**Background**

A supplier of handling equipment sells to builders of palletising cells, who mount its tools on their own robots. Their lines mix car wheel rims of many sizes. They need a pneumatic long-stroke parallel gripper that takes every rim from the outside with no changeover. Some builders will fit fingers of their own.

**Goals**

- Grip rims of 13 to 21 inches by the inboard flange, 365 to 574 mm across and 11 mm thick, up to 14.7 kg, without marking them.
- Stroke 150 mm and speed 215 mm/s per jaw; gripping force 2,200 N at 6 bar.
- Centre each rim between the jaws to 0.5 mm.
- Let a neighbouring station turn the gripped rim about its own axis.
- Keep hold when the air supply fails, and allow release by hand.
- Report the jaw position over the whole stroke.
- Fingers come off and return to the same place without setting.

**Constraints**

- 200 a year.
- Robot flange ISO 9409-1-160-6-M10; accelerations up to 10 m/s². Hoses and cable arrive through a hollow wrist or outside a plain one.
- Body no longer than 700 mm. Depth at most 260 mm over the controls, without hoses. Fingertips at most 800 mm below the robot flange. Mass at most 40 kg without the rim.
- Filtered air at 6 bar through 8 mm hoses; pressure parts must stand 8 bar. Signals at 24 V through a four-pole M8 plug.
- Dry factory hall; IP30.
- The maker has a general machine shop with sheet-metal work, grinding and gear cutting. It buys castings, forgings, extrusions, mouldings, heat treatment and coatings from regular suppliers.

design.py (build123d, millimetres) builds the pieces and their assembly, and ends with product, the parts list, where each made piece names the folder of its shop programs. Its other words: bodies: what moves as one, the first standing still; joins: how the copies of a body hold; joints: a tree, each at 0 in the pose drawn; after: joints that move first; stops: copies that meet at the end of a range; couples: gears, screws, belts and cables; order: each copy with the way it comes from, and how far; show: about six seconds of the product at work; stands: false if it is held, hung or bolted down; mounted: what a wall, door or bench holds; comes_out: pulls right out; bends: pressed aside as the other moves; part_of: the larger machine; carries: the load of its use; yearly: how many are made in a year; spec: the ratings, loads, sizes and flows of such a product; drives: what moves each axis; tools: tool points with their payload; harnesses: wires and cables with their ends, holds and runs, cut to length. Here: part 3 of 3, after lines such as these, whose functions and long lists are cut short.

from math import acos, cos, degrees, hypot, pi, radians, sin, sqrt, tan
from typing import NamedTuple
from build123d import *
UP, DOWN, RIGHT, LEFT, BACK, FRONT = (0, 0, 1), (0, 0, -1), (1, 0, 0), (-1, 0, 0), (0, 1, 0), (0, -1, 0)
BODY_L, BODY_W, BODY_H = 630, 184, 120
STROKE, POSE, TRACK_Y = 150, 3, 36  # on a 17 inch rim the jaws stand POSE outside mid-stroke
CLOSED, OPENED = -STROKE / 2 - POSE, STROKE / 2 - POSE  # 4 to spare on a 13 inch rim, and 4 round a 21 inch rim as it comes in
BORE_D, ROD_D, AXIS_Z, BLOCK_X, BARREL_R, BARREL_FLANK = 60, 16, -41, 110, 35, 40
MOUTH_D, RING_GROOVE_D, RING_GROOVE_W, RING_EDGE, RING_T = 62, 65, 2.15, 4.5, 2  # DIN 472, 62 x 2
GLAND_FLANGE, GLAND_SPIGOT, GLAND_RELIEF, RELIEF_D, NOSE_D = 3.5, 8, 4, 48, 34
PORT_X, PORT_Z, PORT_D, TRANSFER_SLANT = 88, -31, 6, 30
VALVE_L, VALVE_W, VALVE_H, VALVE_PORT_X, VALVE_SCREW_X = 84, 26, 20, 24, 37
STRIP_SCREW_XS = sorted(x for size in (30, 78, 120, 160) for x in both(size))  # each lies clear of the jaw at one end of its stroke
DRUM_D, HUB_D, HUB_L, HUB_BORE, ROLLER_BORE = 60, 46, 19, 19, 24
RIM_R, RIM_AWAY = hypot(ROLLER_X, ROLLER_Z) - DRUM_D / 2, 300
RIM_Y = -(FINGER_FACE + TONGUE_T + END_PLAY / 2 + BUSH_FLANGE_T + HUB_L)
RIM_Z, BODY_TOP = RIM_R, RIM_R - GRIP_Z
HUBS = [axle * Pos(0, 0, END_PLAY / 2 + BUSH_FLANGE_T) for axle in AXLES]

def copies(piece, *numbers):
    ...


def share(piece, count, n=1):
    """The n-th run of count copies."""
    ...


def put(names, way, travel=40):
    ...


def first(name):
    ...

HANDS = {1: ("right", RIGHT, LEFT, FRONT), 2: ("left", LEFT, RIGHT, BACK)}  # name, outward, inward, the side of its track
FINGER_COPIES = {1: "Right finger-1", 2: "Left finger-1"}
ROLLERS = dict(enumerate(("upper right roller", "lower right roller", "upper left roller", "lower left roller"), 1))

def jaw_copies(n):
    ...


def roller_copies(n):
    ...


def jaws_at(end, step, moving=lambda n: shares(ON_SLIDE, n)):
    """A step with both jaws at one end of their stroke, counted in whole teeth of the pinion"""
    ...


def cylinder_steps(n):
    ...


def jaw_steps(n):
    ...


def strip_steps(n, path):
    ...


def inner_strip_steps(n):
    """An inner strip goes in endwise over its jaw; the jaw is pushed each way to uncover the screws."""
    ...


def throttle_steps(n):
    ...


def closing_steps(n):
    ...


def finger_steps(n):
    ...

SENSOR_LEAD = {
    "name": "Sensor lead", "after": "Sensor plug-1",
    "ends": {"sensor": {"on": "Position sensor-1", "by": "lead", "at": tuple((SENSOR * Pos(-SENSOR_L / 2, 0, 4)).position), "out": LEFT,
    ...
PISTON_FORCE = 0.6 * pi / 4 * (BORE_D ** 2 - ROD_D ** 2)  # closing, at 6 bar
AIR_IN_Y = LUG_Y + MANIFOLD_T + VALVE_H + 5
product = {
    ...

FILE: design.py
    "bends": [[f"Slot lip-{lip}", f"Base jaw-{n}"] for n in HANDS for lip in (n, n + 2)],
    "drives": [{"joint": f"{HANDS[n][0]} jaw", "by": ["Cylinder block-1", f"Piston-{n}"], "rated": 1100, "peak": round(PISTON_FORCE), "speed": 215}
               for n in HANDS],
    "tools": [{"on": FINGER_COPIES[1], "at": (0, RIM_Y, RIM_Z), "payload_kg": 14.7}],
    # Air: 6 bar, 1.6 litres a double stroke: robot's bistable 5/2 valve > fittings > holding valve > throttles > cylinders; the left port closes.
    # The robot's stop circuit vents that supply; the holding valve then keeps the grip, until its bleed button lets the air out past the throttles.
    # It checks only the closing line; the opening line runs straight through, so the blind sides stay vented through the 5/2 valve.
    # 24 V, 0.05 A from the robot's I/O supply reaches the position sensor through its M8 plug (1 plus, 2 4-20 mA, 3 minus, 4 IO-Link).
    # The sensor follows the rear piston over the whole stroke: open, closed empty and gripped, for each size of rim, are windows in the controller.
    "harnesses": [SENSOR_LEAD],
    # The blank covers lie over service windows: with these and the end plates off, plugs (by their M6 thread),
    # glands (by their groove) and pistons come out for new seals.
    "order": [
        first("Housing-1"),
        {"group": "cylinders", "steps": [first("Cylinder block-1"), put(share("Passage plug", 2, 1), RIGHT), put(share("Passage plug", 2, 2), LEFT),
                                         put("Slot nut-1", LEFT, 60), put("Slot nut-2", RIGHT, 60), put("Slot cover-1", LEFT), put("Slot cover-2", RIGHT),
                                         *cylinder_steps(1), *cylinder_steps(2)]},
        {"put": ["@cylinders"], "path": [(0, 0, -10), (520, 0, 0)]}, put(share("Block pin", 2), UP), put(share("Block screw", 6), UP),
        # The posts are screwed up through the rib until they touch, which takes up the extrusions' scatter; screw and washer then lock each.
        put(share("Stay", 2) + share("Spacer", 2), DOWN, 120), put(share("Post washer", 4), DOWN),
        put(share("Stay screw", 2) + share("Spacer screw", 2), DOWN, 60), put(share("Roof screw", 2), UP),
        put(share("Strip pin", 8), DOWN), *strip_steps(1, [(0, 0, -40)]), *strip_steps(2, [(0, 0, -40)]),
        put(share("Strip screw", 2 * len(STRIP_SCREW_XS)), DOWN), *jaw_steps(1), *jaw_steps(2),
        {"group": "pinion set", "steps": [first("Pinion cover-1"), put("Pinion axle-1", DOWN, 50), put("Thrust washer-1", UP),
                                          {"group": "wheel", "steps": [first("Pinion-1"), put("Needle bearing-1", UP)]},
                                          put("@wheel", UP), put("Thrust washer-2", UP), put("Snap ring-1", LEFT)]},
        # The pinion goes in after the slides, with both at their open stops: this times the jaws.
        jaws_at(OPENED, put("@pinion set", DOWN, 80)), jaws_at(OPENED, put(share("Pinion cover screw", 2), DOWN)),
        *inner_strip_steps(1), *inner_strip_steps(2), *closing_steps(1), *closing_steps(2),
        {"group": "air controls", "steps": [first("Manifold-1"), put("Passage plug-5", RIGHT), put("Passage plug-6", LEFT),
                                            *(step for n in HANDS for step in throttle_steps(n)),
                                            put(share("Port O-ring", 2, 2), BACK), put("Holding valve-1", BACK), put(share("Valve screw", 4), BACK),
                                            put(share("Air fitting", 2), BACK), put(share("Port O-ring", 2), FRONT)]},
        put("@air controls", BACK), put(share("Manifold screw", 4), BACK),
        put("Position sensor-1", BACK), put(share("Sensor screw", 2), BACK),
        put("Plug clip-1", BACK), put("Sensor plug-1", LEFT), put("Clip screw-1", BACK),
        *finger_steps(1), *finger_steps(2),
        # The adapter is bolted to the robot first; the gripper, with no air joint or plug between them, follows by four screws outside the wrist.
        {"group": "adapter", "steps": [first("Adapter plate-1"), put("Centring ring-1", UP), put("Robot pin-1", UP), put(share("Robot screw", 6), DOWN)]},
        put(share("Small sleeve", 2), UP), put("@adapter", UP), put(share("Adapter screw", 4), UP),
        jaws_at(OPENED, put("Wheel rim-1", BACK, RIM_AWAY), lambda n: jaw_copies(n) + roller_copies(2 * n - 1) + roller_copies(2 * n)),
    ],
    "show": [{"move": {"right jaw": OPENED}, "seconds": 0.6}, {"move": {"rim.slide": RIM_AWAY}, "seconds": 0.9},
             {"move": {"right jaw": CLOSED}, "seconds": 0.9}, {"move": {"right jaw": OPENED}, "seconds": 0.9},
             {"move": {"rim.slide": 0}, "seconds": 0.9}, {"move": {"right jaw": 0}, "seconds": 0.6},
             {"move": {"rim.turn": 30, **{name: -30 * RIM_R / (DRUM_D / 2) for name in ROLLERS.values()}}, "seconds": 1.2}],
    "carries": [{"on": copies("Roller axle", 2, 4), "newtons": 145}],  # the rim lies on the lower drums, which bear on these axles
    "stands": False, "mounted": ["Adapter plate-1"], "part_of": "palletising robot",
    "spec": {
        "grams": 34600,
        "size": [BODY_L, None, None], "ip": 30, "volts": 24,
        "mates": [["Adapter plate-1", "PCD 160"]],
        "loads": [*({"on": f"Toothed roller-{n}", "newtons": 700,
                     "way": tuple((HUBS[n - 1].position - Vector(0, HUBS[n - 1].position.Y, RIM_Z)).normalized())} for n in ROLLERS),
                  {"in": "Cylinder block-1", "bar": 8}],
        "work": [{"drive": "right jaw", "by": "fluid", "out": "left jaw", "travel": STROKE, "newtons": 1100, "rated": round(PISTON_FORCE)}],
        "flows": [{"of": "air", "bar": 6, "in": (port * VALVE_PORT_X, AIR_IN_Y, BODY_TOP + PORT_Z),
                   "out": (port * way * PORT_X, way * TRACK_Y, BODY_TOP + AXIS_Z + (RELIEF_D + MOUTH_D) / 4), "bore": 4}
                  for port in (1, -1) for way in (1, -1)],
    },
}
